**Kick-off: motorized hide-and-seek cat toy**

Owners who are out or busy want something that keeps an indoor cat hunting. We need a battery toy that stands on the floor. A moving lure darts out, vanishes and comes back somewhere else. A second, soft prey with catnip and a squeak waits inside, within reach of a paw.

We are a pet-toy company with our own moulding, stamping and sewing floors and hand-assembly benches. We would rather fill those than buy finished assemblies. Plan for 60,000 a year. Making cost is to stay under 6 euros, without cells.

**Play**
- One press starts ten minutes of unpredictable play, then the toy stops by itself.
- The lure shows at least 50 mm outside the housing, moves at 1 m/s or more at its tip, and at moments is gone from sight.
- A paw 35 mm wide must get at the soft prey.

**Size and supply**
- Housing at most 150 mm across and 130 mm high; at most 300 g with cells.
- Rated 3 V, 1 W, from two AA cells (IEC LR6, up to 14.5 mm across and 50.5 mm long), which our retailers pack with the toy.
- Six hours of play from one set.

**Abuse**
- A cat pulls the lure or the soft prey with up to 30 N, in any direction, and may hold the lure as long as it likes. Nothing in the drive may break or burn out.
- Someone leans on the start control with 100 N.
- Living-room floors: hair, dust and fluff, no water.

**Safety and service**
- There are children in these homes. The AA cells may be reached only with a tool, and whatever locks their cover must stay with the cover.
- A cell put in the wrong way round must do no harm.
- Returned toys must open with a screwdriver and close again.

---

The lure sets the layout. It must reach 50 mm outside a housing of at most 150 mm, move fast, and then be gone. A rigid wand can't do that without a second drive to pull it in, and a second motor with its linkage eats into the 6 euros. So I let the housing do the hiding. A soft felt tail turns on a hub in a flat chamber and sticks out through a long slot on each side. Where a slot ends, the wall drags the felt in, it curls up behind the closed wall, and it flicks out at the next slot. One motor does everything.

**Three storeys in 114 mm**

The works lie at the bottom, the tail chamber above them, and the soft prey on top under a dome with three windows, each about 40 mm wide for the paw. The shells meet at the widest point, 132 mm across and 43 mm above the floor, so neither outline has an undercut in its mould.

A size 130 brushed motor is the cheap source of 1 W. Standing up, it needs 2.3 + 25 + 9.4 = 36.7 mm with its end boss and shaft. Lying flat it needs 15.1 mm. Standing, with its shaft kept below the chamber, it would make the toy about 134 mm high, over the limit. It therefore lies flat beside the two AA cells, in the 16.8 mm between the bowl's floor and the deck. The usual toy gearmotors are too tall for that, and we have our own moulding floor, so I draw our own gearbox.

The chamber runs from the deck at 24 mm to the floor under the mouse at 39.5 mm. The slots are about 10.5 mm high, with their sills level with the deck. They leave about 78° of closed wall at front and back. Four columns carry the dome there. Between each pair hangs a guide wall, 56 mm long, which keeps the felt from catching behind the columns.

**Getting the tail in**

The tail is 1.5 mm polyester felt, 10 mm wide at the root and 7 mm near its round tip, which lies 129 mm from the axis. Flat felt meets a column edge-on, where it is stiff, so something must twist first. I sew it to a supple woven polyester tape, 0.5 mm thick, and leave 10 mm of tape free between the hub's edge and the felt. I estimate 6 to 13 mN m at the hub to draw the tail past a column, and up to 25 for a moment. Much stiffer tape would stop the tail, so its bending stiffness becomes a purchasing requirement.

Three stages of 10:36 give 46.7:1. From 5,000 rpm that is 107 rpm, or 11.2 rad/s × 0.129 m = 1.4 m/s at the tip. With 0.5 mN m at the motor and 65% efficiency, the hub gets 0.5 × 46.7 × 0.65 = 15 mN m in steady running. The first stage is a crown wheel, which turns the drive upright. Module 0.5 keeps the wheels under 21 mm across. Acetal and nylon alternate, so that no gear runs on its own material.

**A cat that won't let go**

A 30 N sideways pull at the hub's 18 mm edge makes 540 mN m, which is 60 N on a tooth of the output wheel. At module 0.5 and 2.5 mm of face, that strips it. A current limit alone doesn't help, because the jerk comes from outside. So the output wheel sits loose on its shaft, and a spring presses it onto six ridges with 30° flanks. On the crests the spring gives 1.26 N/mm × 5.7 mm = 7.2 N. At a mean radius of 5.2 mm and a friction angle of 7°, the ridges slip at 7.2 × 5.2 × tan 37° = 28 mN m, and the spring's rubbing end adds about 4. The sum, 32 mN m, lies above what the tail needs and puts about 3.6 N on the teeth.

On weak cells the motor stalls before the clutch slips. The controller therefore reads motor current on a shunt, and backs off after 0.3 s above 0.48 A.

A radial pull of 30 N acts 4.4 mm above the upper bearing's centre. With 16.4 mm between bearing centres, the upper one takes 30 × 20.8 / 16.4 = 38 N. On an 8 mm journal, 1.7 mm long beyond the bore's chamfer, that is 2.8 MPa, and ABS yields near 40, so greased plain bores will do. An upward pull goes through a shoulder of the shaft into a flange below the bearing, not through a press fit.

**Prey, button and cells**

The mouse is two plush panels, sewn and filled, 47 mm long without its pompom nose. It hangs by a cord loop from a closed ABS eye cemented into the crown; from an open hook, a pull straight to the rear might draw the cord out. At 30 N downward the 2 mm bar under the eye's hole, taken as a loose beam between the middles of the two sides, carries 30 × 5.5 / 4 = 41 N mm, or about 22 MPa. A pull along the mouse bends the eye with about 9 MPa.

The squeaker is a plain air bellows. One with button cells would have them sewn into the mouse, where they can't be changed and only a capsule and the mouse's seams keep them from a child.

The button works its switch through a foam pad. After 0.8 mm, four legs land on the button board, which two ribs of the bowl and a tongue of the deck back up. Most of the 100 N then bypasses the switch: about 25 N on each 2.4 mm leg, 5.5 MPa, for a push in the middle, and 22 MPa if a push at the rim lands on one leg alone.

The cells load from below. Each plus contact is sunk behind a narrow slot, which a reversed cell's flat end can't enter. The door has two tongues and an M2.5 screw with a 1.8 mm waist. Its thread is driven once through the door's 2.2 mm hole and then can't fall out.

Moves are timed and drawn at random, 0.2 to 2 s of running and 0.3 to 3 s of rest. A position sensor would add cost, and random play doesn't need one.

**Making and assembling it**

At 60,000 a year every rigid plastic piece of our own earns an injection mould. The shells are ABS with 1.8 mm walls. The bowl needs slides for the two slots and the button hole. The dome's windows close by shut-off. Contacts are stamped from steel strip and nickel plated. Felt, tape, plush and rubber feet come off steel-rule dies.

The gearbox and the clutch are built as units. Contacts, button and boards go into the bowl, then the gearbox. Three leads plug in, with 4, 3 and 2 ways, so that the live one, the widest, enters no other socket, and none crosses a moving joint. The deck follows, then hub and tail. The mouse's cord goes through the eye first and is sewn into the mouse after that. The eye is then cemented into the dome with the mouse on it, and the mouse floor is screwed under them. Four screws from below join the halves, and the same screws open a returned toy.

**Check against the brief**

- Housing: met, 132 mm across (limit 150) and 114 mm high (limit 130).
- Mass: met by estimate, 211 g + 46 g of cells = 257 g, under 300 g.
- Lure: reach met, 65 mm outside the wall when it points through a slot. Tip speed met by calculation at 3 V, 1.4 m/s; missed at 2.4 V. The circuit's 3 / 0.8 = 3.75 ohm takes 1.3 V at 0.35 A, which leaves 1.4 × (2.4 − 1.3) / (3 − 1.3) = 0.9 m/s. Softer tape or a more efficient motor must make that up. Full disappearance depends on how the felt curls; to be tested.
- Paw access: met, windows about 40 mm wide for a 35 mm paw.
- Supply: two AA cells, met; 3 V × 0.35 A = 1.05 W while moving, 5% over the rated 1 W. That stays open: the current must come down to 0.33 A, or the buyer be asked whether 1 W is nominal.
- Six hours: the tail runs 40% of the time, so 0.35 × 0.4 × 6 = 0.84 Ah, against roughly 2 Ah in an alkaline AA cell. The charge suffices; that the voltage still drives the tail at 1 m/s by then isn't shown, and has to be worked out from the cell's discharge curve.
- Ten-minute play from one press: left to the controller's firmware; to be tested.
- 30 N on the lure: the tape sees 30 / (6.5 × 0.5) = 9 MPa beside its peg hole; its strength with the hole cut has yet to be specified. The felt is 7 mm wide near its tip and sees 30 / (7 × 1.5) = 2.9 MPa there. A tip 2.4 mm wide would see 8 MPa, and ordinary felt carries only a few. That a 7 mm strip holds 30 N becomes a purchasing requirement for the felt; it may still tear at the tip. To be tested, and with it the curl, which the wider tip's weight may change.
- 30 N on the mouse: met at the eye by calculation, 22 MPa against ABS's 40, and the cord can't leave it whichever way the cat pulls. The eye's cement under a sideways pull and the mouse's seams are to be tested.
- Held lure: clutch and current limit cover it; to be tested. If the grease goes, I expect slip nearer 50 mN m, and then the motor stalls and the controller must act.
- 100 N on the button: met in the legs, at worst 22 MPa of the same 40; board and backing to be tested.
- Hair: the hub's skirt overlaps a collar on the deck. There is no seal; to be tested.
- Cell access, captive lock and reversed cells: met.
- Opening with a screwdriver and closing again: met, the four screws go back into the threads they formed.
- Cost: not costed; a priced parts list with labour has to show it under 6 euros. One stock motor, our own gears, no position sensor and a tail that retracts itself all serve it.

The weak spots are my own trades. The tape's stiffness and wear decide whether the tail hides at all. On nearly flat cells, at 2.1 V, the motor stalls at 23 mN m, so a momentary 25 stops it; the remedy for the slow tip has to cover this too. Whether a paw squeezes the air squeaker hard enough is to be tested.

design.py (build123d, millimetres) builds the pieces and their assembly, and ends with product, the parts list, where each made piece names the folder of its shop programs. Its other words: bodies: what moves as one, the first standing still; joins: how the copies of a body hold; joints: a tree, each at 0 in the pose drawn; after: joints that move first; holds_by: the pair that keeps a setting, or hand, or load; stops: copies that meet at the end of a range; couples: gears, screws, belts and cables; followers: pushed along until they touch; cables: drawn only; order: each copy with the way it comes from, and how far; show: about six seconds of the product at work; slack: loose by nature, but captive; flexes: a piece that bends as the hinge; in_place: wound, tied or threaded where it sits; limbs: a latch, tab or flap that bends as part of its piece; yearly: how many are made in a year; spec: the ratings, loads, sizes and flows of such a product; turn: leaves its place by turning; drives: what moves each axis; tools: tool points with their payload. Part 1 of 2:

FILE: design.py
"""Hide-and-seek cat toy: a felt tail whirls behind the slots of a green bowl, and a plush mouse hangs in the white dome."""
from functools import cache
from math import acos, atan2, cos, degrees, hypot, pi, radians, sin, sqrt, tan

from build123d import *


DRAFT = 0.6
SLOPE = tan(radians(DRAFT))
GATE_PAD_D = 1.6  # a pip that takes a pin gate on a hidden face
SHUT_OFF = 3.5  # the lean of a window's edges, where the mould's halves shut on each other
UP = (Align.CENTER, Align.CENTER, Align.MIN)
DOWN = (Align.CENTER, Align.CENTER, Align.MAX)


def around(azimuth, r):
    """A place in plan; azimuths count from the button, to the right."""
    return r * sin(radians(azimuth)), -r * cos(radians(azimuth))


def step(spot, heading, length):
    return spot[0] + length * cos(radians(heading)), spot[1] + length * sin(radians(heading))


# Thread-forming screws 2.6 x 8, and 2.6 x 20 in the dome's posts
SCREW_D, SCREW_L, POST_SCREW_L, HEAD_D, HEAD_H = 2.6, 8, 20, 4.9, 2.15
PILOT_D, CLEAR_D, BOSS_D, WELL_D = 2.1, 2.9, 5.4, 5.4
SEAT_T, LEAD_IN = 1.5, 0.3

# Shells
SEAM_R, SEAM_Z, HEIGHT, WALL = 66, 43, 114, 1.8
BOWL_R, BOWL_Z, BOWL_EDGE, FLOOR_Z = 60, 4, 4, 5.6
TAPER = (SEAM_R - BOWL_R) / (SEAM_Z - BOWL_Z)
NECK_Z, LIP_Z, LIP_R, LIP_T = 35, 45.5, 64.05, 1  # inner lip that centres the dome
TAB_AZIMUTHS, TAB_R, TAB_W, TAB_T, TAB_Z = (154, -154), 62.9, 4, 1.2, 50
SLOT_Z, SLOT_H, SLOT_L, EDGE_R = 29.25, 10.5, 99, 0.5  # the slots' rear ends mirror the front ones
WINDOWS, WINDOW_TILT, WINDOW_PLANE = 3, 48, 62
WINDOW_SIDE = [(0, 33.5), (14, 27.5), (20.3, 9.5), (13.8, -12.5), (0, -24.3)]
GATE_RECESS, GATE_D, GATE_DEPTH = 4, 1.8, 0.3  # the gate's pip, sunk in the crown
POST_R, POST_Z, COLUMN_D, COLUMN_Z = 56, 45.5, 8, 47
POST_STEP_Z, POST_ROOT_Z = POST_Z + POST_SCREW_L - SCREW_L, 83  # the posts' core pins step down to the pilot, and end at the shell
COLUMN_AZIMUTHS, TURRET_AZIMUTHS = (36, 144, -144, -36), (108, -108)
COLUMNS = [around(a, POST_R) for a in COLUMN_AZIMUTHS]
TURRETS = [around(a, POST_R) for a in TURRET_AZIMUTHS]
POST_SEAT_Z, RIB_T = POST_Z - SEAT_T, 1
NOTCH_R, NOTCH_D, NOTCH_Z = 58.4, 3.4, 5.4
FEET = [around(a, 49) for a in (0, 120, 240)]
FOOT_D, FOOT_Z, FOOT_BLEND, HOLLOW_Z, PAD_D, PAD_T = 14.6, 1, 0.8, 2.9, 12.8, 1.5

# Tail chamber
DECK_R, DECK_Z, DECK_T = 60.8, 24, 1.6
DECK_AZIMUTHS, DECK_SCREW_R, DECK_SEAT_Z = (57.5, 122.5, -122.5, -57.5), 52, 18.5
DECK_SCREWS = [around(a, DECK_SCREW_R) for a in DECK_AZIMUTHS]
LEDGE_AZIMUTHS = (90, 180, -90)  # ribs under the deck's edge
GUIDE_Y, GUIDE_L, GUIDE_T, COLLAR_ID, COLLAR_Z = 45.2, 56, 1.4, 15.4, 26.4  # guide walls and hair collar
ROOF_R, ROOF_Z, ROOF_T = 62.7, 39.5, 1.5
GATE_FLAT = 0.6  # on the rims of deck and mouse floor, behind the closed walls; it keeps the gates' stubs off the bowl

# Button
BUTTON_D, BUTTON_Z, BUTTON_GAP, BUTTON_EDGE, BUTTON_TRAVEL = 19.2, 21, 0.2, 0.8, 0.8
FLANGE_D, FLANGE_T, BUTTON_WALL, STEM_D = 22, 1.1, 2, 2.4
PCB_T = 1.6
KEY_BOARD, KEY_BOARD_Y, KEY_LEADS, KEY_LEAD_PITCH = (30, 16), -49.9, (10.8, -2), 3.6  # button board
TACT_W, TACT_BODY, TACT_H, PLUNGER_D, TACT_TRAVEL = 6, 3.6, 5, 3.5, 0.25  # C&K PTS645, 6 x 6 x 5
# A hard push goes past the switch: the cap's legs land on the board, which the deck's tongue and two ribs of the bowl back
LEG_D, LEG_AT, BACKING_W, BACKING_GAP, BACKING_X, BACKING_L = 2.4, (7.9, 5.5), 20, 0.15, 3, 7.5
# A pad of firm polyurethane foam keeps the cap from rattling, works the switch 0.55 into the stroke and passes on 4 N at most
CUSHION_D, CUSHION_T, CUSHION_SQUEEZE = 5, 2, 0.1
STEM_Y = KEY_BOARD_Y - PCB_T - TACT_H - CUSHION_T + CUSHION_SQUEEZE

# Bay for two IEC LR6 (AA) cells, 14.5 x 50.5 at most
CELL_D, CELL_L, CELL_Z, CELL_PITCH = 14.3, 50.3, 12.9, 15
BAY_Y, BAY_L, BAY_W, BAY_Z, BAY_WALL, BAY_RIM = 29.4, 54, 30, 20.4, 1.2, 1.5
CELL_YS = (BAY_Y - CELL_PITCH / 2, BAY_Y + CELL_PITCH / 2)
DOOR_L, DOOR_W, DOOR_Z, DOOR_GAP, SILL_Z = BAY_L + 2 * BAY_WALL, BAY_W + 2 * BAY_WALL, 5.5, 0.2, 6.9
DOOR_FRONT, DOOR_SCREW, DOOR_SEAT_Z, DOOR_CUP_Z = BAY_Y - DOOR_W / 2, (0, 50.7), 6.3, 7.5
TONGUE_XS, TONGUE_W, TONGUE_REACH = (-15, 15), 6, 2
NAIL_NOTCH, NAIL_X, NAIL_Z = (8, 2.5), 12, 6.1

# The door's captive M2.5 x 8 screw runs in an ISO 4032 nut; its thread is driven through the door once, and then its waist turns free there
BOLT_D, BOLT_PITCH, BOLT_L, BOLT_THREAD, WAIST_D, WAIST_HOLE = 2.5, 0.45, 8, 3, 1.8, 2.2
NUT_FLATS, NUT_H, NUT_Z, NUT_BOSS_D, NUT_POCKET = 5, 2, 11.6, 7.8, 1.7

# Cell contacts: a coil spring at each minus pole; the plus poles' dimples lie sunk in slots that a reversed cell can't enter
STRIP_T, CONTACT_W, CONTACT_H, CONTACT_X = 0.4, 10, 15.3, DOOR_L / 2 + 0.05
DIMPLE_D, DIMPLE_H, DIMPLE_X = 2.2, 0.85, SILL_Z + CONTACT_H - CELL_Z
PIP_X, PIP_SLOT, BUTTRESS_L = CONTACT_X - DIMPLE_H, 5.9, 7
COIL_D, COIL_WIRE, COIL_TURNS, COIL_FREE, COIL_L = 5, 0.5, 4.5, 8.5, CONTACT_X + PIP_X - CELL_L
PLUS_ENDS = list(zip((1, -1), CELL_YS))
LUG_X, LUG_W, LUG_L, LUG_HOLE, LUG_NECK, LUG_R = 3.5, 3, 3.5, 1.2, 0.6, 0.6

# Control board with JST PH sockets (2 mm pitch) and the on/off switch
BOARD, BOARD_AT, BOARD_Z = (28, 32), (39, -4), 12
BOARD_HOLES = [(-10, 12), (10, -12)]
SOCKET_ENDS, SOCKET_L, SOCKET_H, SOCKET_DEPTH, PLUG_GRIP, PH_PITCH = 1.9, 7.6, 4.8, 4.85, 2, 2
SOCKETS = {"cells": ((1, BOARD[1] / 2), 180), "motor": ((-9.2, -BOARD[1] / 2), 0), "button": ((-1.2, -BOARD[1] / 2), 0)}
# Each lead has its own number of ways, and uses the outer two; the live plug is the widest, and so enters no other socket
WAYS = {"cells": 4, "motor": 3, "button": 2}
SLIDE_AT, SLIDE_BODY, KNOB_W, KNOB_L, SLIDE_TRAVEL, SLIDE_LEGS = (9.5, 0), (4.3, 8.6, 4.7), 2, 4, 2, 8.2
POCKET, POCKET_Z = (7, 10), 5.8
WIRE_D, WIRE_Z, CLIP_Y, CLIP_XS = 1, 10, -40, (16, -12)

# Gear train, three stages of 10:36 at module 0.5
MODULE, PINION, WHEEL, PRESSURE = 0.5, 10, 36, radians(20)
PINION_SHIFT, WHEEL_SHIFT, DEDENDUM, THINNING, CENTRES = 0.35, -0.15, 1.35, 0.06, 11.55  # root clearance 0.125; contact ratio 1.1 with all play taken up
STAGE = WHEEL / PINION
MIDDLE_HEADING, CROWN_HEADING = -45, -90
OUTPUT_AT = (0, 0)
MIDDLE_AT = step(OUTPUT_AT, MIDDLE_HEADING, CENTRES)
CROWN_AT = step(MIDDLE_AT, CROWN_HEADING, CENTRES)
# ISO 2338 pins, 15.5 to 16.5 long, are pressed in flush with the case's underside and run through both halves; bowl and deck shut them in
# They also dowel the halves: the upper one has a round seat for the middle wheel's pin, and a slot along the line of centres for the crown wheel's
PIN_D, PIN_L, PIN_PRESS, PIN_SEAT, PIN_SLOT, PIN_BORE, HUB_D = 2, 16, 1.97, 2.04, 2.4, 2.1, 4.4
CROWN_Z, CROWN_DISC_Z, CROWN_ROOT_Z, CROWN_TIP_Z, CROWN_TOP_Z, CROWN_RADII = 8.6, 8.9, 10.2, 11.2, 15.5, (8.8, 9.5, 10.2)
MIDDLE_Z, MIDDLE_TOP_Z, FACE_W, WEB_T, RIM_ID, END_PLAY = 12.1, 19.3, 2.5, 1.5, 14, 0.2
GATE_PAD_X = 4.4  # under the middle wheel's web, where the gate's stub turns 0.9 clear of the crown wheel

# Size 130 motor (Mabuchi FA-130 outline), lying flat
MOTOR_W, MOTOR_H, MOTOR_L, CAN_EDGE, MOTOR_SHAFT_D, MOTOR_SHAFT_L = 20.1, 15.1, 25, 0.8, 2, 9.4
NOSE_D, NOSE_L, CAP_BOSS_D, CAP_BOSS_L, TERMINAL_X, TERMINAL_L = 6.15, 1.7, 10, 2.3, 7.7, 3.5
MOTOR_X, MOTOR_Z, PINION_L, PINION_SET = -6, 13.5, 4.5, 2.7

# Output shaft with its slip clutch, in two greased plain bores
FOOT_JOURNAL, TOP_JOURNAL, SHAFT_D, SPINDLE_D, SHAFT_FLATS, RUN, SLIP = 3, 8, 6.8, 5.8, 4.8, 0.12, 0.15
# With 7.2 N on its crests the greased clutch slips at 30 to 35 mN m, and at 50 if it runs dry
CLUTCH_D, CLUTCH_Z, CLUTCH_T, DETENTS, DETENT_H, DETENT_LAND, DETENT_R, DETENT_RAMP = 13, 16.4, 1.2, 6, 0.5, 0.3, 4.2, 30
SPRING_D, SPRING_WIRE, SPRING_COILS, SPRING_FREE, SPRING_L = 10.6, 0.7, 2, 9.8, 4.6
SPRING_Z = CLUTCH_Z + WEB_T
RETAINER_Z, RETAINER_D, RETAINER_T, RETAINER_NECK = SPRING_Z + SPRING_L, 11.4, 1.8, 2
RETAINER_SEAT_D, RETAINER_SEAT_L, RETAINER_GRIP = 6, 3, 0.08
SHOULDER_Z, SPRING_SEAT_D = RETAINER_Z - RETAINER_NECK, SPRING_D - 2 * SPRING_WIRE - 0.3

# Gear case
CASE_WALL, CASE_IN_Z, CASE_ROOF_Z, SPUR_ROOM, CROWN_ROOM, MOTOR_PLAY = 1.2, 6.8, MOTOR_Z + MOTOR_H / 2, 10.3, 11.1, 0.15
CASE_FILLET, CASE_CORNER, STOP_Y = CASE_WALL / 2, 0.8, 5.9
POCKET_FRONT, POCKET_BACK = MOTOR_X + MOTOR_PLAY, MOTOR_X - MOTOR_L - MOTOR_PLAY - CASE_FILLET
CLOSING_EARS = [((-16, -4), -60), ((18.6, -32.2), 130)]
MOUNTING_EARS = [((16, 7), 225), ((-20, -35.5), 90)]
EAR_D, EAR_L, SPIGOT_D, SPIGOT_H, SPIGOT_PLAY, EAR_T, EAR_RIM = 6.6, 6, 4.2, 0.7, 0.4, 2, 5
TOWER_ID, TOWER_Z, BEARING_Z = 12.4, RETAINER_Z + RETAINER_T + 0.3, 26.6

# Hub
HUB_R, HUB_FLATS, HUB_SKIRT_Z, HUB_Z, HUB_FACE_Z, HUB_TOP_Z, HUB_WALL = 18, 28, 24.8, 27.1, 30, 30.4, 1.3
HUB_BOSS_D, PEG_X, PEG_D, CAP_T = SPINDLE_D + 3, 13.5, 3.4, 1.5

# The tail's tape of thin, supple woven polyester has an eye round the hub's boss, and is box-stitched to the felt over the lap
TAPE_EYE_D, TAPE_BLEND, TAPE_T, LAP = 20, 8, 0.5, 15
TAPE_HOLES = [(0, HUB_BOSS_D + 0.1), (PEG_X, PEG_D + 0.1)]

# Tail
TAIL_AZIMUTH, TAIL_T, TAIL_ROOT = 67, 1.5, 28
TAIL_Z = HUB_FACE_Z - TAIL_T
TAIL_LEVEL, DROOP_R, DROOP, TAIL_FALL, RISE_R, RISE, TAIL_END = 59, 22, 34, 13.5, 20, 31, 38  # the felt is cut flat; this is how it hangs by its own weight
TAIL_SIDE = [(TAIL_ROOT, 5), (55, 5), (95, 3.5), (126, 3.5)]  # wide up to the tip, so that the felt holds a cat's pull there
TAIL_HEADING = TAIL_AZIMUTH - 90
# Where tape and felt fold as a slot's end drags them in; the folds' axes lean, as the twisting strip lifts its tip over the sill
ROOT_LEAN, ROOT_FOLD, FLEX_X, FLEX_LEAN, FLEX_FOLD = 9, 110, 65, 3, 100

# Mouse
MOUSE_AT, PLUSH_T = (-4.5, 0, 88.5), 1.5
ALLOWANCE, SEAM_FOLD = 5, 1.8  # the panels are sewn inside out and turned, so that this much lies inside the seam
MOUSE_R, RUMP_X, RUMP_R, FLANK_R, SNOUT_R = 15.5, -7, 13, 30, 6
FLANK_X = RUMP_X + sqrt((FLANK_R - RUMP_R) ** 2 - (FLANK_R - MOUSE_R) ** 2)
SNOUT_X = FLANK_X + sqrt((FLANK_R - SNOUT_R) ** 2 - (FLANK_R - MOUSE_R) ** 2)
POMPOM_D, POMPOM_X, EYE_D, EYE_X, EYE_ANGLE = 10, 30, 3.5, 17, 58
MOUSE_EAR_X, MOUSE_EAR_ANGLE, FELT_T, FOLD, FOLD_R = 7, 55, 1, 70, 3
EAR_SIDE = [(0, 0), (2.4, 0), (4.6, 5), (3.2, 9.4), (0, 11)]
RIBBON_W, RIBBON_T = 3, 0.3
LONG_CURL, SHORT_CURL = (2.5, 10.5, 23), (2, 6.2, 19)  # radius, pitch, length
SQUEAKER_D, SQUEAKER_T, SQUEAKER_X, SACHET, SACHET_X = 16, 9, 7, (10, 14, 8), -7.5

# Hanger: a closed eye in the crown, and a cord that goes through it before it is stitched into the mouse's back seam as a loop
PLUG_W, PLUG_T, SOCKET_Z, PLUG_TOP_Z, HANGER_BAR, HANGER_HOLE = 9, 3, 108.9, 111.8, 2, 2
HANGER_Z = SOCKET_Z - HANGER_HOLE - HANGER_BAR
CORD_D, LOOP_R, LOOP_Z, LOOP_L = 1.5, 2.5, 105.6, 5


def wall_r(z):
    return BOWL_R + (z - BOWL_Z) * TAPER


def pin_span(socket):
    return (WAYS[socket] - 1) * PH_PITCH


def on_board(spot):
    return BOARD_AT[0] + spot[0], BOARD_AT[1] + spot[1]


def pillars(spots, d, root, tip, mode=Mode.ADD):
    """Round bosses or wells with draft, d across at the tip."""
    length = abs(tip - root)
    with Locations(*[Plane((x, y, root), z_dir=(0, 0, tip - root)) for x, y in spots]):
        Cone(d / 2 + length * SLOPE, d / 2, length, align=UP, mode=mode)


def bores(spots, d, mouth, end, lead_in=0):
    """Holes formed by straight core pins, with a chamfer at the mouth."""
    with Locations(*[Plane((x, y, mouth), z_dir=(0, 0, end - mouth)) for x, y in spots]):
        Cylinder(d / 2, abs(end - mouth), align=UP, mode=Mode.SUBTRACT)
        if lead_in:
            Cone(d / 2 + lead_in, d / 2, lead_in, align=UP, mode=Mode.SUBTRACT)


def pilots(spots, mouth, end, d=PILOT_D):
    """Tapered holes for screws and journals, d across a little way in, with a chamfer at the mouth."""
    length = abs(end - mouth)
    pillars(spots, d - 2 * (length - 3) * SLOPE, mouth, end, Mode.SUBTRACT)
    with Locations(*[Plane((x, y, mouth), z_dir=(0, 0, end - mouth)) for x, y in spots]):
        Cone(d / 2 + LEAD_IN, d / 2 - LEAD_IN, 2 * LEAD_IN, align=UP, mode=Mode.SUBTRACT)


def blades(places, length, thickness, root, tip, mode=Mode.ADD, draft=DRAFT):
    """Ribs or slots with draft, length by thickness at the tip; a place is a middle and a heading."""
    grow = 2 * abs(tip - root) * tan(radians(draft))
    for (x, y), heading in places:
        plane = Plane((x, y, root), x_dir=(*step((0, 0), heading, 1), 0), z_dir=(0, 0, tip - root))
        with BuildSketch(plane, mode=Mode.PRIVATE) as foot:
            Rectangle(length + grow, thickness + grow)
        extrude(foot.sketch, abs(tip - root), taper=draft, mode=mode)


def radial(azimuths, r):
    return [(around(a, r), a - 90) for a in azimuths]


def post_sockets(spots):
    """The top of a column: it centres one of the dome's posts over the screw's hole."""
    bores(spots, BOSS_D + 0.3, COLUMN_Z, POST_Z, LEAD_IN)
    bores(spots, CLEAR_D, POST_Z, POST_SEAT_Z)


# ---------------------------------------------------------------- dome
def dome_form(inset=0):
    with BuildPart() as form:
        with BuildSketch(Plane.XZ):
            with BuildLine():
                rim, crown = (SEAM_R - inset, SEAM_Z), (0, HEIGHT - inset)
                Bezier(rim, (rim[0], crown[1]), crown, weights=[1, cos(pi / 4), 1])  # a quarter ellipse
                Polyline(crown, (0, SEAM_Z), rim)
            make_face()
        revolve(axis=Axis.Z)
    return form.part.rotate(Axis.Z, -90)


def window_form():
    """A teardrop that widens from the dome's centre, so that its edge stands square to the wall."""
    facing = Plane((0, 0, SEAM_Z), x_dir=(1, 0, 0), z_dir=(0, -sin(radians(WINDOW_TILT)), cos(radians(WINDOW_TILT))))
    with BuildPart() as form:
        for size in (0.8, 1.2):
            with BuildSketch(facing.offset(size * WINDOW_PLANE)):
                with BuildLine():
                    for side in (1, -1):
                        Spline([(side * size * x, size * y) for x, y in WINDOW_SIDE], tangents=((side, 0), (-side, 0)), tangent_scalars=(1, 0.9))
                make_face()
        loft(ruled=True)
    return form.part


@cache
def dome_shell():
    with BuildPart() as shell:
        add(dome_form())
        add(dome_form(WALL), mode=Mode.SUBTRACT)
        with PolarLocations(0, WINDOWS, start_angle=180 / WINDOWS):
            add(window_form(), mode=Mode.SUBTRACT)
        skin = shell.faces().sort_by(SortBy.AREA)[-1]
        fillet([e for e in skin.edges() if e.length > 50 and e.bounding_box().min.Z > SEAM_Z + 1], EDGE_R)
        with Locations((0, 0, HEIGHT - GATE_DEPTH)):
            Cone(GATE_RECESS / 2 - GATE_DEPTH, GATE_RECESS / 2, GATE_DEPTH, align=UP, mode=Mode.SUBTRACT)
            Cone(GATE_D / 2, GATE_D / 2 + 0.02, GATE_DEPTH, align=UP)
    return shell.part


@cache
def make_dome():
    azimuths = COLUMN_AZIMUTHS + TURRET_AZIMUTHS
    with BuildPart() as inside:
        pillars(COLUMNS + TURRETS, BOSS_D, HEIGHT, POST_Z)
        blades(radial(azimuths, POST_R + 3), 14, RIB_T, HEIGHT, COLUMN_Z + 0.5)
        # the posts are cored right up to the shell, which keeps sink marks off it
        pillars(COLUMNS + TURRETS, CLEAR_D, POST_Z, POST_STEP_Z, Mode.SUBTRACT)
        pilots(COLUMNS + TURRETS, POST_STEP_Z, POST_ROOT_Z)
        blades([((0, 0), 90)], PLUG_W + 2.1, PLUG_T + 2.1, HEIGHT, SOCKET_Z)  # socket for the hanger
        blades([((0, 0), 90)], PLUG_W + 0.05, PLUG_T + 0.05, SOCKET_Z, PLUG_TOP_Z, Mode.SUBTRACT)
        add(dome_form(WALL / 2), mode=Mode.INTERSECT)
    with BuildPart() as dome:
        add(dome_shell())
        add(inside.part)
    return dome.part


# ---------------------------------------------------------------- bowl
def bowl_form(inset=0, top=SEAM_Z):
    with BuildPart() as form:
        with BuildSketch(Plane.XZ) as half:
            Polygon((0, BOWL_Z), (BOWL_R - inset, BOWL_Z), (wall_r(top) - inset, top), (0, top), align=None)
            fillet(half.vertices().sort_by_distance((BOWL_R, BOWL_Z))[0], BOWL_EDGE)
        revolve(axis=Axis.Z)
    return form.part.rotate(Axis.Z, 90)


def bowl_room():
    with BuildPart() as room:
        with BuildSketch(Plane.XZ) as half:
            corner = (wall_r(FLOOR_Z) - WALL, FLOOR_Z)
            Polygon((0, FLOOR_Z), corner, (wall_r(NECK_Z) - WALL, NECK_Z), (LIP_R - LIP_T + 0.05, LIP_Z), (0, LIP_Z), align=None)
            fillet(half.vertices().sort_by_distance(corner)[0], 1.5)
        revolve(axis=Axis.Z)
    return room.part.rotate(Axis.Z, 90)


def door_outline(gap=0):
    with BuildSketch() as outline:
        with Locations((0, BAY_Y)):
            RectangleRounded(DOOR_L - 2 * gap, DOOR_W - 2 * gap, 1.5)
        with Locations((0, DOOR_SCREW[1] - 4)):
            SlotCenterToCenter(8, COLUMN_D + 0.6 - 2 * gap, rotation=90)
    return outline.sketch


def nail_notch(more=0):
    """Behind the door's free edge, so that a fingernail can lift it."""
    with BuildSketch() as notch:
        with Locations((NAIL_X, BAY_Y + DOOR_W / 2 + NAIL_NOTCH[1] / 2 - 0.1)):
            RectangleRounded(NAIL_NOTCH[0] + 2 * more, NAIL_NOTCH[1] + 2 * more, 0.5 + more)
    return notch.sketch


@cache
def bowl_underside():
    """What opens downward: screw wells, cell bay, door recess and switch pocket."""
    with BuildPart() as hollow:
        pillars(COLUMNS, WELL_D - 0.1, BOWL_Z - 1, POST_SEAT_Z)
        with Locations(*[(x, y, BOWL_Z - 1) for x, y in COLUMNS]):
            Cone(WELL_D / 2 + 1.3, WELL_D / 2, 3, align=UP)
        pillars([around(a, NOTCH_R) for a in COLUMN_AZIMUTHS], NOTCH_D, BOWL_Z - 1, NOTCH_Z)  # each well's mouth notches the bowl's edge
        extrude(Pos(0, 0, BOWL_Z - 1) * door_outline(), DOOR_Z - BOWL_Z + 1)
        with BuildSketch(Plane.XY.offset(DOOR_Z)):
            with Locations((0, BAY_Y)):
                RectangleRounded(BAY_L, BAY_W, 0.8)
        extrude(amount=BAY_Z - DOOR_Z, taper=DRAFT)
        blades([((0, BAY_Y), 0)], BAY_L - 16, RIB_T, BAY_Z, CELL_Z + 3, Mode.SUBTRACT)  # keeps the cells apart
        with Locations(*[(x, DOOR_FRONT, DOOR_Z) for x in TONGUE_XS]):
            Box(TONGUE_W + 1, BAY_WALL + 1, SILL_Z - DOOR_Z, align=(Align.CENTER, Align.MIN, Align.MIN))
        blades([((side * BAY_L / 2, y), 0) for side, y in PLUS_ENDS], BAY_WALL, PIP_SLOT - 0.2, DOOR_Z, SILL_Z)
        pillars([DOOR_SCREW], COLUMN_D + 0.2, DOOR_Z, DOOR_CUP_Z)
        pillars([DOOR_SCREW], CLEAR_D, DOOR_CUP_Z, NUT_Z)
        extrude(Pos(0, 0, BOWL_Z - 1) * nail_notch(), NAIL_Z - BOWL_Z + 1)
        with BuildSketch(Plane.XY.offset(BOWL_Z - 1)):
            with Locations(on_board(SLIDE_AT)):
                RectangleRounded(*POCKET, 2)
        extrude(amount=POCKET_Z - BOWL_Z + 1, taper=5)
    return hollow.part


def foot_hollows():
    with BuildPart() as hollows:
        pillars(FEET, FOOT_D - 3, FLOOR_Z + 0.01, HOLLOW_Z)
    return hollows.part


def board_backing():
    """Two stepped ribs that carry the button board and back it; they stand in the hollow of the front foot."""
    with BuildPart() as backing:
        blades([((s * BACKING_X, KEY_BOARD_Y), 90) for s in (1, -1)], 2 * PCB_T + 1, RIB_T, HOLLOW_Z - 0.5, BUTTON_Z - KEY_BOARD[1] / 2)
        blades([((s * BACKING_X, KEY_BOARD_Y + BACKING_GAP + BACKING_L / 2), 90) for s in (1, -1)], BACKING_L, RIB_T + 0.2, HOLLOW_Z - 0.5, BUTTON_Z - 1)
        with BuildSketch(Plane.XY.offset(BOWL_Z + 0.5)):
            with Locations(FEET[0]):
                Rectangle(2 * FOOT_D, 2 * FOOT_D)
                Circle(PAD_D / 2, mode=Mode.SUBTRACT)
        extrude(amount=-BOWL_Z, mode=Mode.SUBTRACT)
    return backing.part


@cache
def make_bowl():
    deck_under = DECK_Z - DECK_T
    mounts, board_screws = [spot for spot, _ in MOUNTING_EARS], [on_board(h) for h in BOARD_HOLES]
    root = BOWL_Z + 0.5
    with BuildPart() as ribs:
        # columns that carry the dome, and the tabs that lead it on
        pillars(COLUMNS, COLUMN_D, root, COLUMN_Z)
        blades(radial(TAB_AZIMUTHS, TAB_R), TAB_T, TAB_W, DECK_Z - 2, TAB_Z)
        # webs of columns and bosses, ledges for the deck and the button's key
        blades(radial([0], BOWL_R - 0.5), 5, RIB_T, root, BUTTON_Z - BUTTON_D / 2 - 0.4)
        blades(radial(COLUMN_AZIMUTHS, POST_R + 6), 6, RIB_T, root, ROOF_Z)
        blades(radial(DECK_AZIMUTHS, DECK_SCREW_R + 6), 8, RIB_T, root, DECK_SEAT_Z - SEAT_T - 1)
        blades(radial(LEDGE_AZIMUTHS, DECK_R), 5.4, RIB_T, root, deck_under)
        add(bowl_form(WALL / 2, TAB_Z + 1), mode=Mode.INTERSECT)
    with BuildPart() as bowl:
        add(bowl_form())
        pillars([(0, 0)], 2 * LIP_R, SEAM_Z, LIP_Z)
        add(bowl_room(), mode=Mode.SUBTRACT)
        chamfer(bowl.edges().group_by(Axis.Z)[-1].sort_by(SortBy.RADIUS)[-1], LEAD_IN)

        # tail slots and button hole, with rounded lips
        for side in (1, -1):
            with BuildSketch(Plane((side * SEAM_R, 0, SLOT_Z), x_dir=(0, 1, 0), z_dir=(-side, 0, 0))):
                SlotOverall(SLOT_L + 0.4, SLOT_H + 0.1)
            extrude(amount=SEAM_R / 2, taper=DRAFT, mode=Mode.SUBTRACT)
        with Locations(Plane((0, -POST_R, BUTTON_Z), z_dir=(0, -1, 0))):
            Cylinder(BUTTON_D / 2 + BUTTON_GAP, 12, align=UP, mode=Mode.SUBTRACT)
        skin = bowl.faces().filter_by(GeomType.CONE).sort_by(SortBy.AREA)[-1]
        fillet([e for wire in skin.inner_wires() for e in wire.edges()], EDGE_R)

        # feet
        with Locations(*[(x, y, BOWL_Z) for x, y in FEET]):
            Cone(FOOT_D / 2, FOOT_D / 2 + 0.2, BOWL_Z - FOOT_Z, align=DOWN)
        fillet([e for e in bowl.edges(Select.LAST) if abs(e.center().Z - BOWL_Z) < 0.01 and e.length > FOOT_D and e.radius < FOOT_D], FOOT_BLEND)
        bores(FEET, PAD_D + 0.2, FOOT_Z, PAD_T)
        add(foot_hollows(), mode=Mode.SUBTRACT)

        add(ribs.part)

        # bosses for deck, gearbox and control board
        for spot in DECK_SCREWS:
            drop = BOWL_Z - PAD_T if spot[1] > 0 else 0  # the rear bosses stand in the hollows of the feet
            pillars([spot], BOSS_D, root - drop, DECK_SEAT_Z - SEAT_T)
            pilots([spot], DECK_SEAT_Z - SEAT_T, FLOOR_Z - drop)
        pillars(mounts, BOSS_D, root, MOTOR_Z)
        pillars(board_screws, BOSS_D, root, BOARD_Z)
        pilots(mounts, MOTOR_Z, FLOOR_Z)
        pilots(board_screws, BOARD_Z, FLOOR_Z - 0.6)

        # channels and ledges for the button board, forks for the leads
        key_y, key_x = KEY_BOARD_Y - PCB_T / 2, KEY_BOARD[0] / 2
        blades([((s * (key_x - 0.1), key_y), 0) for s in (1, -1)], 3, PCB_T + 2.6, root, BUTTON_Z + 3)
        blades([((s * (key_x - 2), key_y), 0) for s in (1, -1)], 4.1, PCB_T + 0.05, BUTTON_Z + 3, FLOOR_Z, Mode.SUBTRACT)
        add(board_backing())
        blades([((x, CLIP_Y + s * (WIRE_D + 2.2) / 2), 90) for x in CLIP_XS for s in (1, -1)], 2, RIB_T + 0.2, root, WIRE_Z + 4)

        # cell bay, door boss and switch pocket
        with BuildSketch(Plane.XY.offset(root)):
            add(door_outline())
            offset(amount=BAY_RIM)
        extrude(amount=SILL_Z - root)
        with Locations(*[(x, DOOR_FRONT, FLOOR_Z) for x in TONGUE_XS]):
            Box(TONGUE_W + 1, BAY_RIM + 1, 2, align=(Align.CENTER, Align.MAX, Align.MIN), mode=Mode.SUBTRACT)
        with BuildSketch(Plane.XY.offset(SILL_Z)):
            with Locations((0, BAY_Y)):
                RectangleRounded(DOOR_L, DOOR_W, 2)
        extrude(amount=BAY_Z + BAY_WALL - SILL_Z, taper=DRAFT)
        pillars([DOOR_SCREW], COLUMN_D + 2.8, SILL_Z, DOOR_CUP_Z + 1.3)
        pillars([DOOR_SCREW], NUT_BOSS_D, DOOR_CUP_Z + 1.3, NUT_Z + NUT_POCKET)
        with BuildSketch(Plane.XY.offset(NUT_Z)):
            with Locations(DOOR_SCREW):
                RegularPolygon(NUT_FLATS / 2 + 0.05, 6, major_radius=False)
        extrude(amount=NUT_POCKET, taper=-2, mode=Mode.SUBTRACT)
        extrude(Pos(0, 0, root) * nail_notch(BAY_WALL), NAIL_Z + BAY_WALL - root)
        with BuildSketch(Plane.XY.offset(root)):
            with Locations(on_board(SLIDE_AT)):
                RectangleRounded(POCKET[0] + 2.4, POCKET[1] + 2.4, 3)
        extrude(amount=POCKET_Z + 1.3 - root)
        # guides at the plates' edges; the rear ones are also webs to the columns
        span = (CELL_PITCH + CONTACT_W) / 2 + 0.3
        blades([((s * CONTACT_X, BAY_Y + span + 1.8), 0) for s in (1, -1)], 2, 3.6, root, BAY_Z)
        blades([((s * CONTACT_X, BAY_Y - span - 0.6), 0) for s in (1, -1)], 2, RIB_T + 0.2, root, CELL_Z)
        blades([((CONTACT_X, BAY_Y + s * (CELL_PITCH - span - 0.6)), 0) for s in (1, -1)], 2, RIB_T + 0.2, root, CELL_Z)
        add(bowl_underside(), mode=Mode.SUBTRACT)
        with Locations((*on_board(SLIDE_AT), POCKET_Z)):
            Box(KNOB_W + 0.8, KNOB_W + SLIDE_TRAVEL + 0.8, 2, align=UP, mode=Mode.SUBTRACT)

        # a window for each dimple and spring, and a buttress behind its plate
        add(contact_windows(), mode=Mode.SUBTRACT)
        behind = CONTACT_X + STRIP_T + 0.2 + BUTTRESS_L / 2
        blades([((s * behind, y), 0) for s in (1, -1) for y in CELL_YS], BUTTRESS_L, RIB_T + 0.2, root, CELL_Z + 4)
        post_sockets(COLUMNS)
    return bowl.part


def contact_windows():
    with BuildPart() as windows:
        for side, y in PLUS_ENDS:
            for end, length, width in ((side, BAY_WALL + 1, PIP_SLOT), (-side, COIL_FREE + 1, COIL_D + 0.6)):
                blades([((end * (CONTACT_X + 0.1 - length / 2), y), 0)], length, width, BAY_Z + 2, SILL_Z, draft=SHUT_OFF)
    return windows.part


@cache
def make_battery_door():
    with BuildPart() as door:
        extrude(Pos(0, 0, BOWL_Z) * door_outline(DOOR_GAP), DOOR_Z - BOWL_Z)
        with BuildSketch(*[Plane.YZ.offset(x) for x in TONGUE_XS]):
            tip, heel, top = DOOR_FRONT - TONGUE_REACH, DOOR_FRONT + DOOR_GAP, SILL_Z - 0.2
            Polygon((heel, DOOR_Z), (heel + 3, DOOR_Z), (heel + 2, top), (tip, top), (tip, FLOOR_Z + 0.2), (heel, FLOOR_Z), align=None)
        extrude(amount=TONGUE_W / 2, both=True)
        pillars([DOOR_SCREW], COLUMN_D - 0.2, DOOR_Z, DOOR_CUP_Z)
        pillars([(0, BAY_Y)], GATE_PAD_D, DOOR_Z, DOOR_CUP_Z)  # in the free room between the cells
        pillars([DOOR_SCREW], WELL_D, BOWL_Z, DOOR_SEAT_Z, Mode.SUBTRACT)
        bores([DOOR_SCREW], WAIST_HOLE, DOOR_SEAT_Z, DOOR_CUP_Z, LEAD_IN)
    return door.part


def make_foot_pad():
    with BuildPart() as pad:
        Cylinder(PAD_D / 2, PAD_T, align=UP)
    return pad.part


def button_blank(d, inset):
    """A round plug whose face follows the bowl's wall, inset behind its outside."""
    with BuildPart() as blank:
        with Locations(Plane((0, -POST_R + 4, BUTTON_Z), z_dir=(0, -1, 0))):
            Cylinder(d / 2, 20, align=UP)
        add(bowl_form(inset), mode=Mode.INTERSECT)
    return blank.part


@cache
def make_button():
    with BuildPart() as ribs:  # they cross from leg to leg, and carry the pad in the middle
        with BuildSketch(Plane((0, STEM_Y, BUTTON_Z), x_dir=(1, 0, 0), z_dir=(0, -1, 0))):
            Circle(STEM_D / 2)
            for side in (1, -1):
                Rectangle(2 * hypot(*LEG_AT), RIB_T + 0.2, rotation=side * degrees(atan2(LEG_AT[1], LEG_AT[0])))
        extrude(amount=6)
        add(bowl_form(WALL + 0.1), mode=Mode.INTERSECT)
    with BuildPart() as legs:
        with Locations(Plane((0, KEY_BOARD_Y - PCB_T - BUTTON_TRAVEL, BUTTON_Z), x_dir=(1, 0, 0), z_dir=(0, -1, 0))), GridLocations(2 * LEG_AT[0], 2 * LEG_AT[1], 2, 2):
            Cone(LEG_D / 2, LEG_D / 2 + 10 * SLOPE, 10, align=UP)
        add(bowl_form(WALL + FLANGE_T / 2), mode=Mode.INTERSECT)
    with BuildPart() as button:
        add(button_blank(BUTTON_D, -0.1))
        fillet(button.faces().filter_by(GeomType.CONE).edges(), BUTTON_EDGE)
        add(button_blank(FLANGE_D, WALL))
        add(bowl_form(WALL + FLANGE_T), mode=Mode.SUBTRACT)
        add(button_blank(BUTTON_D - 2 * BUTTON_WALL, BUTTON_WALL), mode=Mode.SUBTRACT)
        add([ribs.part, legs.part])
        with Locations((0, -POST_R, BUTTON_Z - BUTTON_D / 2 - 0.1)):  # a rib of the bowl in this notch keeps the cap from turning
            Box(RIB_T + 0.6, 12, 3, align=DOWN, mode=Mode.SUBTRACT)
    return button.part


def make_button_pad():
    with BuildPart() as pad:
        Cylinder(CUSHION_D / 2, CUSHION_T, align=UP)
    return pad.part


# ---------------------------------------------------------------- tail chamber
@cache
def make_deck():
    under = DECK_Z - DECK_T
    with BuildPart() as deck:
        with BuildSketch(Plane.XY.offset(under)):
            Circle(DECK_R)
            with Locations((0, DECK_R - GATE_FLAT)):
                Rectangle(DECK_R, 2 * GATE_FLAT, align=(Align.CENTER, Align.MIN), mode=Mode.SUBTRACT)
            with Locations(*[Location(spot, heading) for spot, heading in radial(COLUMN_AZIMUTHS, POST_R + 5)]):
                SlotCenterToCenter(10, COLUMN_D + 1, mode=Mode.SUBTRACT)
            with Locations((0, -GUIDE_Y - GUIDE_T)):  # room for the button
                Rectangle(2 * COLUMNS[0][0], 20, align=(Align.CENTER, Align.MAX), mode=Mode.SUBTRACT)
            with Locations((0, KEY_BOARD_Y + BACKING_GAP)):
                RectangleRounded(BACKING_W, 8, 1, align=(Align.CENTER, Align.MIN))
        extrude(amount=DECK_T)
        pillars([(0, 0)], COLLAR_ID + 2.4, DECK_Z, COLLAR_Z)
        pillars([(0, 0)], COLLAR_ID, under, COLLAR_Z, Mode.SUBTRACT)
        pillars(DECK_SCREWS, COLUMN_D, under, DECK_SEAT_Z - SEAT_T)
        pillars(DECK_SCREWS, WELL_D, DECK_Z, DECK_SEAT_Z, Mode.SUBTRACT)
        bores(DECK_SCREWS, CLEAR_D, DECK_SEAT_Z, DECK_SEAT_Z - SEAT_T)
        for spot in DECK_SCREWS:
            fillet(deck.edges().filter_by_position(Axis.Z, DECK_Z - 0.01, DECK_Z + 0.01).sort_by_distance((*spot, DECK_Z))[0], EDGE_R)
        keeper = NUT_Z + NUT_H + END_PLAY  # this tube keeps the door's nut in its pocket
        pillars([DOOR_SCREW], BOSS_D, under, keeper)
        pillars([DOOR_SCREW], CLEAR_D + 0.3, keeper, under, Mode.SUBTRACT)
    return deck.part


@cache
def make_mouse_floor():
    with BuildPart() as floor:
        with BuildSketch(Plane.XY.offset(ROOF_Z)):
            Circle(ROOF_R)
            with Locations((0, GATE_FLAT - ROOF_R)):
                Rectangle(ROOF_R, 2 * GATE_FLAT, align=(Align.CENTER, Align.MAX), mode=Mode.SUBTRACT)
            with Locations(*COLUMNS):
                Circle(COLUMN_D / 2 + 0.3, mode=Mode.SUBTRACT)
            with Locations(*[Location(spot, heading) for spot, heading in radial(TAB_AZIMUTHS, TAB_R)]):
                Rectangle(TAB_T + 0.8, TAB_W + 0.8, mode=Mode.SUBTRACT)
        extrude(amount=ROOF_T)
        pillars(TURRETS, COLUMN_D, ROOF_Z + ROOF_T, COLUMN_Z)
        pillars(TURRETS, WELL_D, ROOF_Z, POST_SEAT_Z, Mode.SUBTRACT)
        post_sockets(TURRETS)
        blades([((0, s * GUIDE_Y), 0) for s in (1, -1)], GUIDE_L, GUIDE_T, ROOF_Z, DECK_Z + 0.2)  # they fold the tail past the closed walls
        roots = floor.edges().filter_by(Axis.X).filter_by_position(Axis.Z, ROOF_Z - 0.01, ROOF_Z + 0.01)
        fillet([e for e in roots if e.length > GUIDE_L], GUIDE_T / 2)
        blades([((x, KEY_BOARD_Y - PCB_T / 2), 90) for x in (-8, 8)], 4, RIB_T + 0.2, ROOF_Z, BUTTON_Z + KEY_BOARD[1] / 2 + 0.2)  # they hold the button board down
    return floor.part


def hub_outline(inset=0):
    with BuildSketch() as outline:
        Circle(HUB_R - inset)
        Rectangle(3 * HUB_R, HUB_FLATS - 2 * inset, mode=Mode.INTERSECT)
        fillet(outline.vertices(), 4 - inset)
    return outline.sketch


def flatted(d, flats):
    with BuildSketch() as section:
        Circle(d / 2)
        Rectangle(flats, d + 1, mode=Mode.INTERSECT)
    return section.sketch


@cache
def make_hub():
    with BuildPart() as hub:
        extrude(Pos(0, 0, HUB_SKIRT_Z) * hub_outline(), HUB_TOP_Z - HUB_SKIRT_Z, taper=DRAFT)
        extrude(Pos(0, 0, HUB_FACE_Z) * hub_outline(HUB_WALL), 3, mode=Mode.SUBTRACT)
        extrude(Pos(0, 0, HUB_SKIRT_Z) * hub_outline(HUB_WALL), HUB_FACE_Z - WEB_T - HUB_SKIRT_Z, taper=DRAFT, mode=Mode.SUBTRACT)
        fillet(hub.edges(Select.LAST).group_by(Axis.Z)[-1], HUB_WALL / 2)
        with Locations((HUB_R, 0, HUB_FACE_Z)):
            Box(8, 2 * TAIL_SIDE[0][1] + 0.4, 3, align=UP, mode=Mode.SUBTRACT)
        pillars([(0, 0)], HUB_BOSS_D, HUB_FACE_Z, HUB_TOP_Z)
        pillars([(0, 0)], HUB_BOSS_D, HUB_FACE_Z - WEB_T, HUB_Z)
        pillars([(PEG_X, 0), (-PEG_X, 0)], PEG_D, HUB_FACE_Z, HUB_TOP_Z + 1.2)
        bores([(PEG_X, 0), (-PEG_X, 0)], PEG_D - 2, HUB_Z, HUB_TOP_Z)
        extrude(Pos(0, 0, HUB_Z) * flatted(SPINDLE_D + SLIP, SHAFT_FLATS + SLIP), 5, mode=Mode.SUBTRACT)
    return hub.part


@cache
def make_hub_cap():
    with BuildPart() as cap:
        extrude(hub_outline(), CAP_T)
        fillet(cap.edges().group_by(Axis.Z)[-1], EDGE_R)
        bores([(PEG_X, 0), (-PEG_X, 0)], PEG_D + 0.2, 0, CAP_T, LEAD_IN)
        bores([(0, 0)], CLEAR_D, 0, CAP_T)
    return cap.part


def bent_strip(start, runs, thickness):
    """The side view of a strip, from its underside: a run is a length, or a bend (inner radius, degrees, up if positive)."""
    here, heading, under, over = Vector(*start), 0, [], []
    for run in runs:
        along, up = Vector(1, 0).rotate(Axis.Z, heading), Vector(0, 1).rotate(Axis.Z, heading)
        if isinstance(run, tuple):
            radius, angle = run
            centre = here + up * (radius + thickness if angle > 0 else -radius)
            for side, lift in ((under, 0), (over, thickness)):
                side.append(Edge.make_three_point_arc(*[centre + (here + up * lift - centre).rotate(Axis.Z, angle * k / 2) for k in range(3)]))
            heading += angle
        else:
            for side, lift in ((under, 0), (over, thickness)):
                side.append(Edge.make_line(here + up * lift, here + up * lift + along * run))
        here = under[-1] @ 1
    ends = [Edge.make_line(under[0] @ 0, over[0] @ 0), Edge.make_line(under[-1] @ 1, over[-1] @ 1)]
    return Face(Wire(under + over + ends))


def tail_outline():
    root, full, middle, tip = TAIL_SIDE
    with BuildSketch() as outline:
        with BuildLine():
            Polyline((root[0], 0), root, full)
            flank = Spline(full, middle, tip, tangents=((1, 0), (1, -0.1)))
            TangentArc(tip, (tip[0], -tip[1]), tangent=flank % 1)
            mirror([flank, Line(root, full), Line((root[0], 0), root)], Plane.XZ)
        make_face()
    return outline.sketch


def tape_outline():
    with BuildSketch() as outline:
        Circle(TAPE_EYE_D / 2)
        Rectangle(TAIL_ROOT + LAP, 2 * TAIL_SIDE[0][1], align=(Align.MIN, Align.CENTER))
        fillet(outline.vertices().filter_by_position(Axis.X, 0, TAPE_EYE_D / 2), TAPE_BLEND)
    return outline.sketch


def make_tail_tape():
    with BuildPart() as tape:
        extrude(tape_outline(), TAPE_T)
        for x, d in TAPE_HOLES:
            bores([(x, 0)], d, 0, TAPE_T)
    return tape.part


@cache
def make_tail():
    runs = [TAIL_LEVEL, (DROOP_R, -DROOP), TAIL_FALL, (RISE_R, RISE), TAIL_END]
    with BuildPart() as tail:
        extrude(Plane.XZ * bent_strip((0, 0), runs, TAIL_T), HUB_R, both=True)
        extrude(tail_outline(), 30, both=True, mode=Mode.INTERSECT)
    return tail.part


# ---------------------------------------------------------------- gearbox
def involute(angle):
    return tan(angle) - angle


def half_tooth(teeth, shift, r):
    """Half the angle that a tooth takes up at the radius r."""
    base = MODULE * teeth / 2 * cos(PRESSURE)
    at_pitch = (MODULE * (pi / 2 + 2 * shift * tan(PRESSURE)) - THINNING) / (MODULE * teeth)
    return at_pitch + involute(PRESSURE) - involute(acos(min(base / r, 1)))

@cache
def gear_outline(teeth):
    shift, addendum = (PINION_SHIFT, 0.9) if teeth == PINION else (WHEEL_SHIFT, 1)
    pitch = MODULE * teeth / 2
    root, tip = pitch + MODULE * (shift - DEDENDUM), pitch + MODULE * (shift + addendum)
    base = max(pitch * cos(PRESSURE), root)
    radii = [base + (tip - base) * f for f in (0, 0.15, 0.5, 1)]
    edges = []
    for k in range(teeth):
        point = lambda r, side, k=k: Vector(r, 0).rotate(Axis.Z, 360 * k / teeth + side * degrees(half_tooth(teeth, shift, r)))
        for side in (-1, 1):
            edges += [Edge.make_line(point(root, side), point(base, side)), Edge.make_spline([point(r, side) for r in radii])]
        edges += [Edge.make_line(point(tip, -1), point(tip, 1)), Edge.make_line(point(root, 1), point(root, -1, k + 1))]
    return Face(Wire(edges))


def crown_tooth():
    """A face tooth: at each radius it is the rack that rolls on the motor's pinion there."""
    with BuildPart() as tooth:
        for radius in CROWN_RADII:
            rolling = radius / STAGE
            flank = tan(acos(MODULE * PINION / 2 * cos(PRESSURE) / rolling))
            at_rolling = rolling * (pi / PINION - half_tooth(PINION, PINION_SHIFT, rolling)) - THINNING
            foot, top = (at_rolling + (MOTOR_Z - z - rolling) * flank for z in (CROWN_ROOT_Z, CROWN_TIP_Z))
            foot = min(foot, pi * radius / WHEEL - 0.15)
            with BuildSketch(Plane.YZ.offset(radius)):
                Polygon((-foot, CROWN_ROOT_Z), (foot, CROWN_ROOT_Z), (top, CROWN_TIP_Z), (-top, CROWN_TIP_Z), align=None)
        loft(ruled=True)
    return tooth.part


@cache
def make_pinion():
    with BuildPart() as pinion:
        extrude(gear_outline(PINION), PINION_L, dir=(0, 0, 1))
        bores([(0, 0)], MOTOR_SHAFT_D - 0.05, 0, PINION_L, LEAD_IN)
    return pinion.part


@cache
def make_crown_wheel():
    with BuildPart() as crown:
        with Locations((0, 0, CROWN_DISC_Z)):
            Cylinder(CROWN_RADII[-1] + 0.05, CROWN_ROOT_Z - CROWN_DISC_Z, align=UP)
        with PolarLocations(0, WHEEL):
            add(crown_tooth())
        extrude(Pos(0, 0, CROWN_ROOT_Z) * gear_outline(PINION), CROWN_TOP_Z - CROWN_ROOT_Z, dir=(0, 0, 1))
        pillars([(0, 0)], HUB_D + 0.6, CROWN_DISC_Z, CROWN_Z)
        bores([(0, 0)], PIN_BORE, CROWN_Z, CROWN_TOP_Z, LEAD_IN)
    return crown.part


@cache
def make_middle_wheel():
    under = MIDDLE_Z + END_PLAY
    with BuildPart() as wheel:
        extrude(Pos(0, 0, under) * gear_outline(WHEEL), FACE_W, dir=(0, 0, 1))
        pillars([(0, 0)], RIM_ID, under, under + FACE_W - WEB_T, Mode.SUBTRACT)
        pillars([(0, 0)], HUB_D + 0.6, under + FACE_W - WEB_T, MIDDLE_Z)
        pillars([(GATE_PAD_X, 0)], GATE_PAD_D, under + FACE_W - WEB_T, MIDDLE_Z)
        extrude(Pos(0, 0, under + FACE_W) * gear_outline(PINION), MIDDLE_TOP_Z - under - FACE_W, dir=(0, 0, 1))
        bores([(0, 0)], PIN_BORE, MIDDLE_Z, MIDDLE_TOP_Z, LEAD_IN)
    return wheel.part


def detent(more=0):
    """A radial ridge with shallow flanks, on which the output wheel ratchets when a cat holds the tail."""
    with BuildPart() as ridge:
        with BuildSketch(Plane.YZ.offset(DETENT_R - more)):
            with Locations((0, CLUTCH_Z)):
                Trapezoid(DETENT_LAND + 2 * DETENT_H / tan(radians(DETENT_RAMP)), DETENT_H, DETENT_RAMP, align=(Align.CENTER, Align.MIN))
        extrude(amount=CLUTCH_D / 2 - 0.3 - DETENT_R + 2 * more)
    return ridge.part


@cache
def make_output_wheel():
    with BuildPart() as wheel:
        extrude(Pos(0, 0, CLUTCH_Z) * gear_outline(WHEEL), FACE_W, dir=(0, 0, 1))
        pillars([(0, 0)], RIM_ID, CLUTCH_Z + FACE_W, SPRING_Z, Mode.SUBTRACT)
        pillars([(0, 0)], SPRING_SEAT_D, SPRING_Z, SPRING_Z + 1.5)
        bores([(0, 0)], SHAFT_D + RUN, CLUTCH_Z, SPRING_Z + 1.5, LEAD_IN)
        with PolarLocations(0, DETENTS):
            add(detent(0.15), mode=Mode.SUBTRACT)
    return wheel.part


@cache
def make_output_shaft():
    top = HUB_TOP_Z  # the screw clamps the cap to the shaft's end
    with BuildPart() as shaft:
        with Locations((0, 0, CLUTCH_Z)):
            Cylinder(CLUTCH_D / 2, CLUTCH_T, align=DOWN)
        pillars([(0, 0)], FOOT_JOURNAL, CLUTCH_Z - CLUTCH_T, CASE_IN_Z)
        pillars([(0, 0)], SHAFT_D - 2 * (SHOULDER_Z - CLUTCH_Z) * SLOPE, CLUTCH_Z, SHOULDER_Z)
        with Locations((0, 0, SHOULDER_Z + RETAINER_SEAT_L)):  # the retainer's seat, and the taper that leads it on
            Cylinder(RETAINER_SEAT_D / 2, RETAINER_SEAT_L, align=DOWN)
            Cone(RETAINER_SEAT_D / 2, SPINDLE_D / 2, HUB_Z - SHOULDER_Z - RETAINER_SEAT_L, align=UP)
        extrude(Pos(0, 0, HUB_Z) * flatted(SPINDLE_D, SHAFT_FLATS), top - HUB_Z, taper=DRAFT)
        chamfer(shaft.edges().group_by(Axis.Z)[0] + shaft.edges().group_by(Axis.Z)[-1], LEAD_IN)
        with PolarLocations(0, DETENTS):
            add(detent())
        pilots([(0, 0)], top, CLUTCH_Z + 0.4)
    return shaft.part


@cache
def make_spring_retainer():
    """A flanged sleeve, pressed home on the shaft's shoulder, which makes the clutch one unit; above the flange it is the upper journal."""
    top = HUB_Z - RETAINER_Z
    with BuildPart() as retainer:
        Cylinder(RETAINER_D / 2, RETAINER_T, align=UP)
        Cylinder(TOP_JOURNAL / 2, top, align=UP)
        chamfer(retainer.edges().sort_by(Axis.Z)[-1], LEAD_IN)
        pillars([(0, 0)], SPRING_SEAT_D, 0, -RETAINER_NECK)
        bores([(0, 0)], RETAINER_SEAT_D - RETAINER_GRIP, -RETAINER_NECK, top, LEAD_IN / 2)
        pillars([(0, 0)], RETAINER_SEAT_D + SLIP, top, RETAINER_SEAT_L - RETAINER_NECK, Mode.SUBTRACT)  # relieved, so that the press doesn't swell the journal
    return retainer.part


def make_clutch_spring():
    with BuildPart() as spring:
        Cylinder(SPRING_D / 2, SPRING_L, align=UP)
        Cylinder(SPRING_D / 2 - SPRING_WIRE, SPRING_L, align=UP, mode=Mode.SUBTRACT)
    return spring.part


def case_pocket(plan, depth, edge):
    """A drafted pocket that rises from the split, rounded at its far edge."""
    with BuildPart() as pocket:
        extrude(plan, depth, taper=DRAFT)
        fillet(pocket.edges().group_by(Axis.Z)[-1], edge)
    return pocket.part


def case_pockets(spans, depth, wall=0, box_edge=CASE_FILLET):
    """The oval chambers round the wheels, and boxes over the given spans of the motor's axis."""
    seam = Plane.XY.offset(MOTOR_Z)
    for spot, heading, room in ((OUTPUT_AT, MIDDLE_HEADING, SPUR_ROOM), (MIDDLE_AT, CROWN_HEADING, CROWN_ROOM)):
        with BuildSketch(seam, mode=Mode.PRIVATE) as oval:
            with Locations(step(spot, heading, CENTRES / 2)):
                SlotCenterToCenter(CENTRES, 2 * (room + wall), rotation=heading)
        add(case_pocket(oval.sketch, depth, CASE_FILLET + wall))
    for left, right in spans:
        with BuildSketch(seam, mode=Mode.PRIVATE) as box:
            with Locations(((left + right) / 2, CROWN_AT[1])):
                RectangleRounded(right - left, 2 * (SPUR_ROOM + wall), CASE_CORNER + wall)
        add(case_pocket(box.sketch, depth, box_edge))


def ear_plan(ears, d=EAR_D):
    with BuildSketch() as plan:
        for spot, heading in ears:
            with Locations(step(spot, heading, EAR_L / 2)):
                SlotCenterToCenter(EAR_L, d, rotation=heading)
    return plan.sketch


def on_side(shape, way):
    """A shape built upward from the split, for the upper (1) or the lower (-1) half."""
    return shape if way > 0 else shape.mirror(Plane.XY.offset(MOTOR_Z))


def motor_notches():
    """The seats of the motor's two bosses and the ways out for its terminals, on one side of the split."""
    with BuildPart() as notches:
        for x, d in ((MOTOR_X, NOSE_D), (POCKET_BACK, CAP_BOSS_D)):
            with Locations(Plane((x, CROWN_AT[1], MOTOR_Z), x_dir=(0, 1, 0), z_dir=(1, 0, 0))):
                Cylinder(d / 2 + 0.05, 5)
        blades([((POCKET_BACK, CROWN_AT[1] + s * TERMINAL_X), 0) for s in (1, -1)], 5, 2, MOTOR_Z, MOTOR_Z + 1.3, draft=SHUT_OFF)
        split(bisect_by=Plane.XY.offset(MOTOR_Z))
    return notches.part


def motor_stops(root):
    """Two ribs on the rear wall, which keep the motor's end cap out of the rounded corner."""
    blades([((POCKET_BACK + CASE_FILLET - RIB_T / 2, CROWN_AT[1] + s * STOP_Y), 0) for s in (1, -1)], RIB_T, RIB_T, root, MOTOR_Z)


def case_room(way):
    """What a case half leaves free for wheels and motor."""
    with BuildPart() as room:
        case_pockets([(POCKET_BACK, POCKET_FRONT), (POCKET_FRONT + CASE_WALL, CROWN_AT[0])], CASE_ROOF_Z - MOTOR_Z if way > 0 else MOTOR_Z - CASE_IN_Z)
        add(motor_notches())
    return on_side(room.part, way)


@cache
def case_form(way):
    """A case half before it is hollowed."""
    seam = Pos(0, 0, MOTOR_Z)
    depth = CASE_ROOF_Z + CASE_WALL - MOTOR_Z if way > 0 else MOTOR_Z - FLOOR_Z
    with BuildPart() as form:
        if way > 0:  # the mounting ears are troughs, stiff against a cat's pull on the tail
            extrude(seam * ear_plan(MOUNTING_EARS, WELL_D + 2 * CASE_WALL), EAR_RIM, taper=DRAFT)
            extrude(Pos(0, 0, MOTOR_Z + EAR_RIM) * ear_plan(MOUNTING_EARS, WELL_D), EAR_T - EAR_RIM, taper=DRAFT, mode=Mode.SUBTRACT)
        box_edge = CASE_FILLET + CASE_WALL if way > 0 else CASE_FILLET  # below, the end walls keep a foot at the motor's window
        case_pockets([(POCKET_BACK - CASE_WALL, CROWN_AT[0])], depth, CASE_WALL, box_edge)
        extrude(seam * ear_plan(CLOSING_EARS), EAR_T if way > 0 else CASE_WALL)
        if way > 0:
            pillars([OUTPUT_AT], TOWER_ID + 2 * CASE_WALL, MOTOR_Z + depth, TOWER_Z + CASE_WALL)
            fillet(form.edges().sort_by(Axis.Z)[-1], CASE_FILLET + CASE_WALL)
            pillars([OUTPUT_AT], TOP_JOURNAL + 3, TOWER_Z + CASE_WALL, BEARING_Z)
        else:
            pillars([spot for spot, _ in CLOSING_EARS], BOSS_D, MOTOR_Z + CASE_WALL, MOTOR_Z + depth)
    return on_side(form.part, way)


@cache
def make_lower_case():
    closing = [spot for spot, _ in CLOSING_EARS]
    with BuildPart() as case:
        add(case_form(-1))
        add(case_room(-1), mode=Mode.SUBTRACT)
        with BuildSketch(Plane.XY.offset(MOTOR_Z)):  # the motor's flat sinks into this window
            with Locations(((POCKET_BACK + POCKET_FRONT) / 2, CROWN_AT[1])):
                Rectangle(POCKET_FRONT - POCKET_BACK, MOTOR_W - 4.2)
        extrude(amount=FLOOR_Z - MOTOR_Z, taper=DRAFT, mode=Mode.SUBTRACT)
        motor_stops(FLOOR_Z)
        pillars([MIDDLE_AT], HUB_D + 0.4, CASE_IN_Z, MIDDLE_Z)
        blades([(step(MIDDLE_AT, CROWN_HEADING, 1.5), CROWN_HEADING)], 3, 6, MIDDLE_Z, CROWN_Z, Mode.SUBTRACT)  # half of this boss gives way to the crown wheel
        pillars([CROWN_AT], HUB_D + 0.4, CASE_IN_Z, CROWN_Z)
        pillars([OUTPUT_AT], FOOT_JOURNAL + 2.6, CASE_IN_Z, MIDDLE_Z - 0.4)
        pillars(closing, SPIGOT_D, MOTOR_Z, MOTOR_Z + SPIGOT_H)
        bores([MIDDLE_AT], PIN_PRESS, MIDDLE_Z, FLOOR_Z, LEAD_IN)
        bores([CROWN_AT], PIN_PRESS, CROWN_Z, FLOOR_Z, LEAD_IN)
        pilots([OUTPUT_AT], MIDDLE_Z - 0.4, CASE_IN_Z, FOOT_JOURNAL + RUN + 0.04)
        pilots(closing, MOTOR_Z + SPIGOT_H, CASE_IN_Z - 0.1)
    return case.part
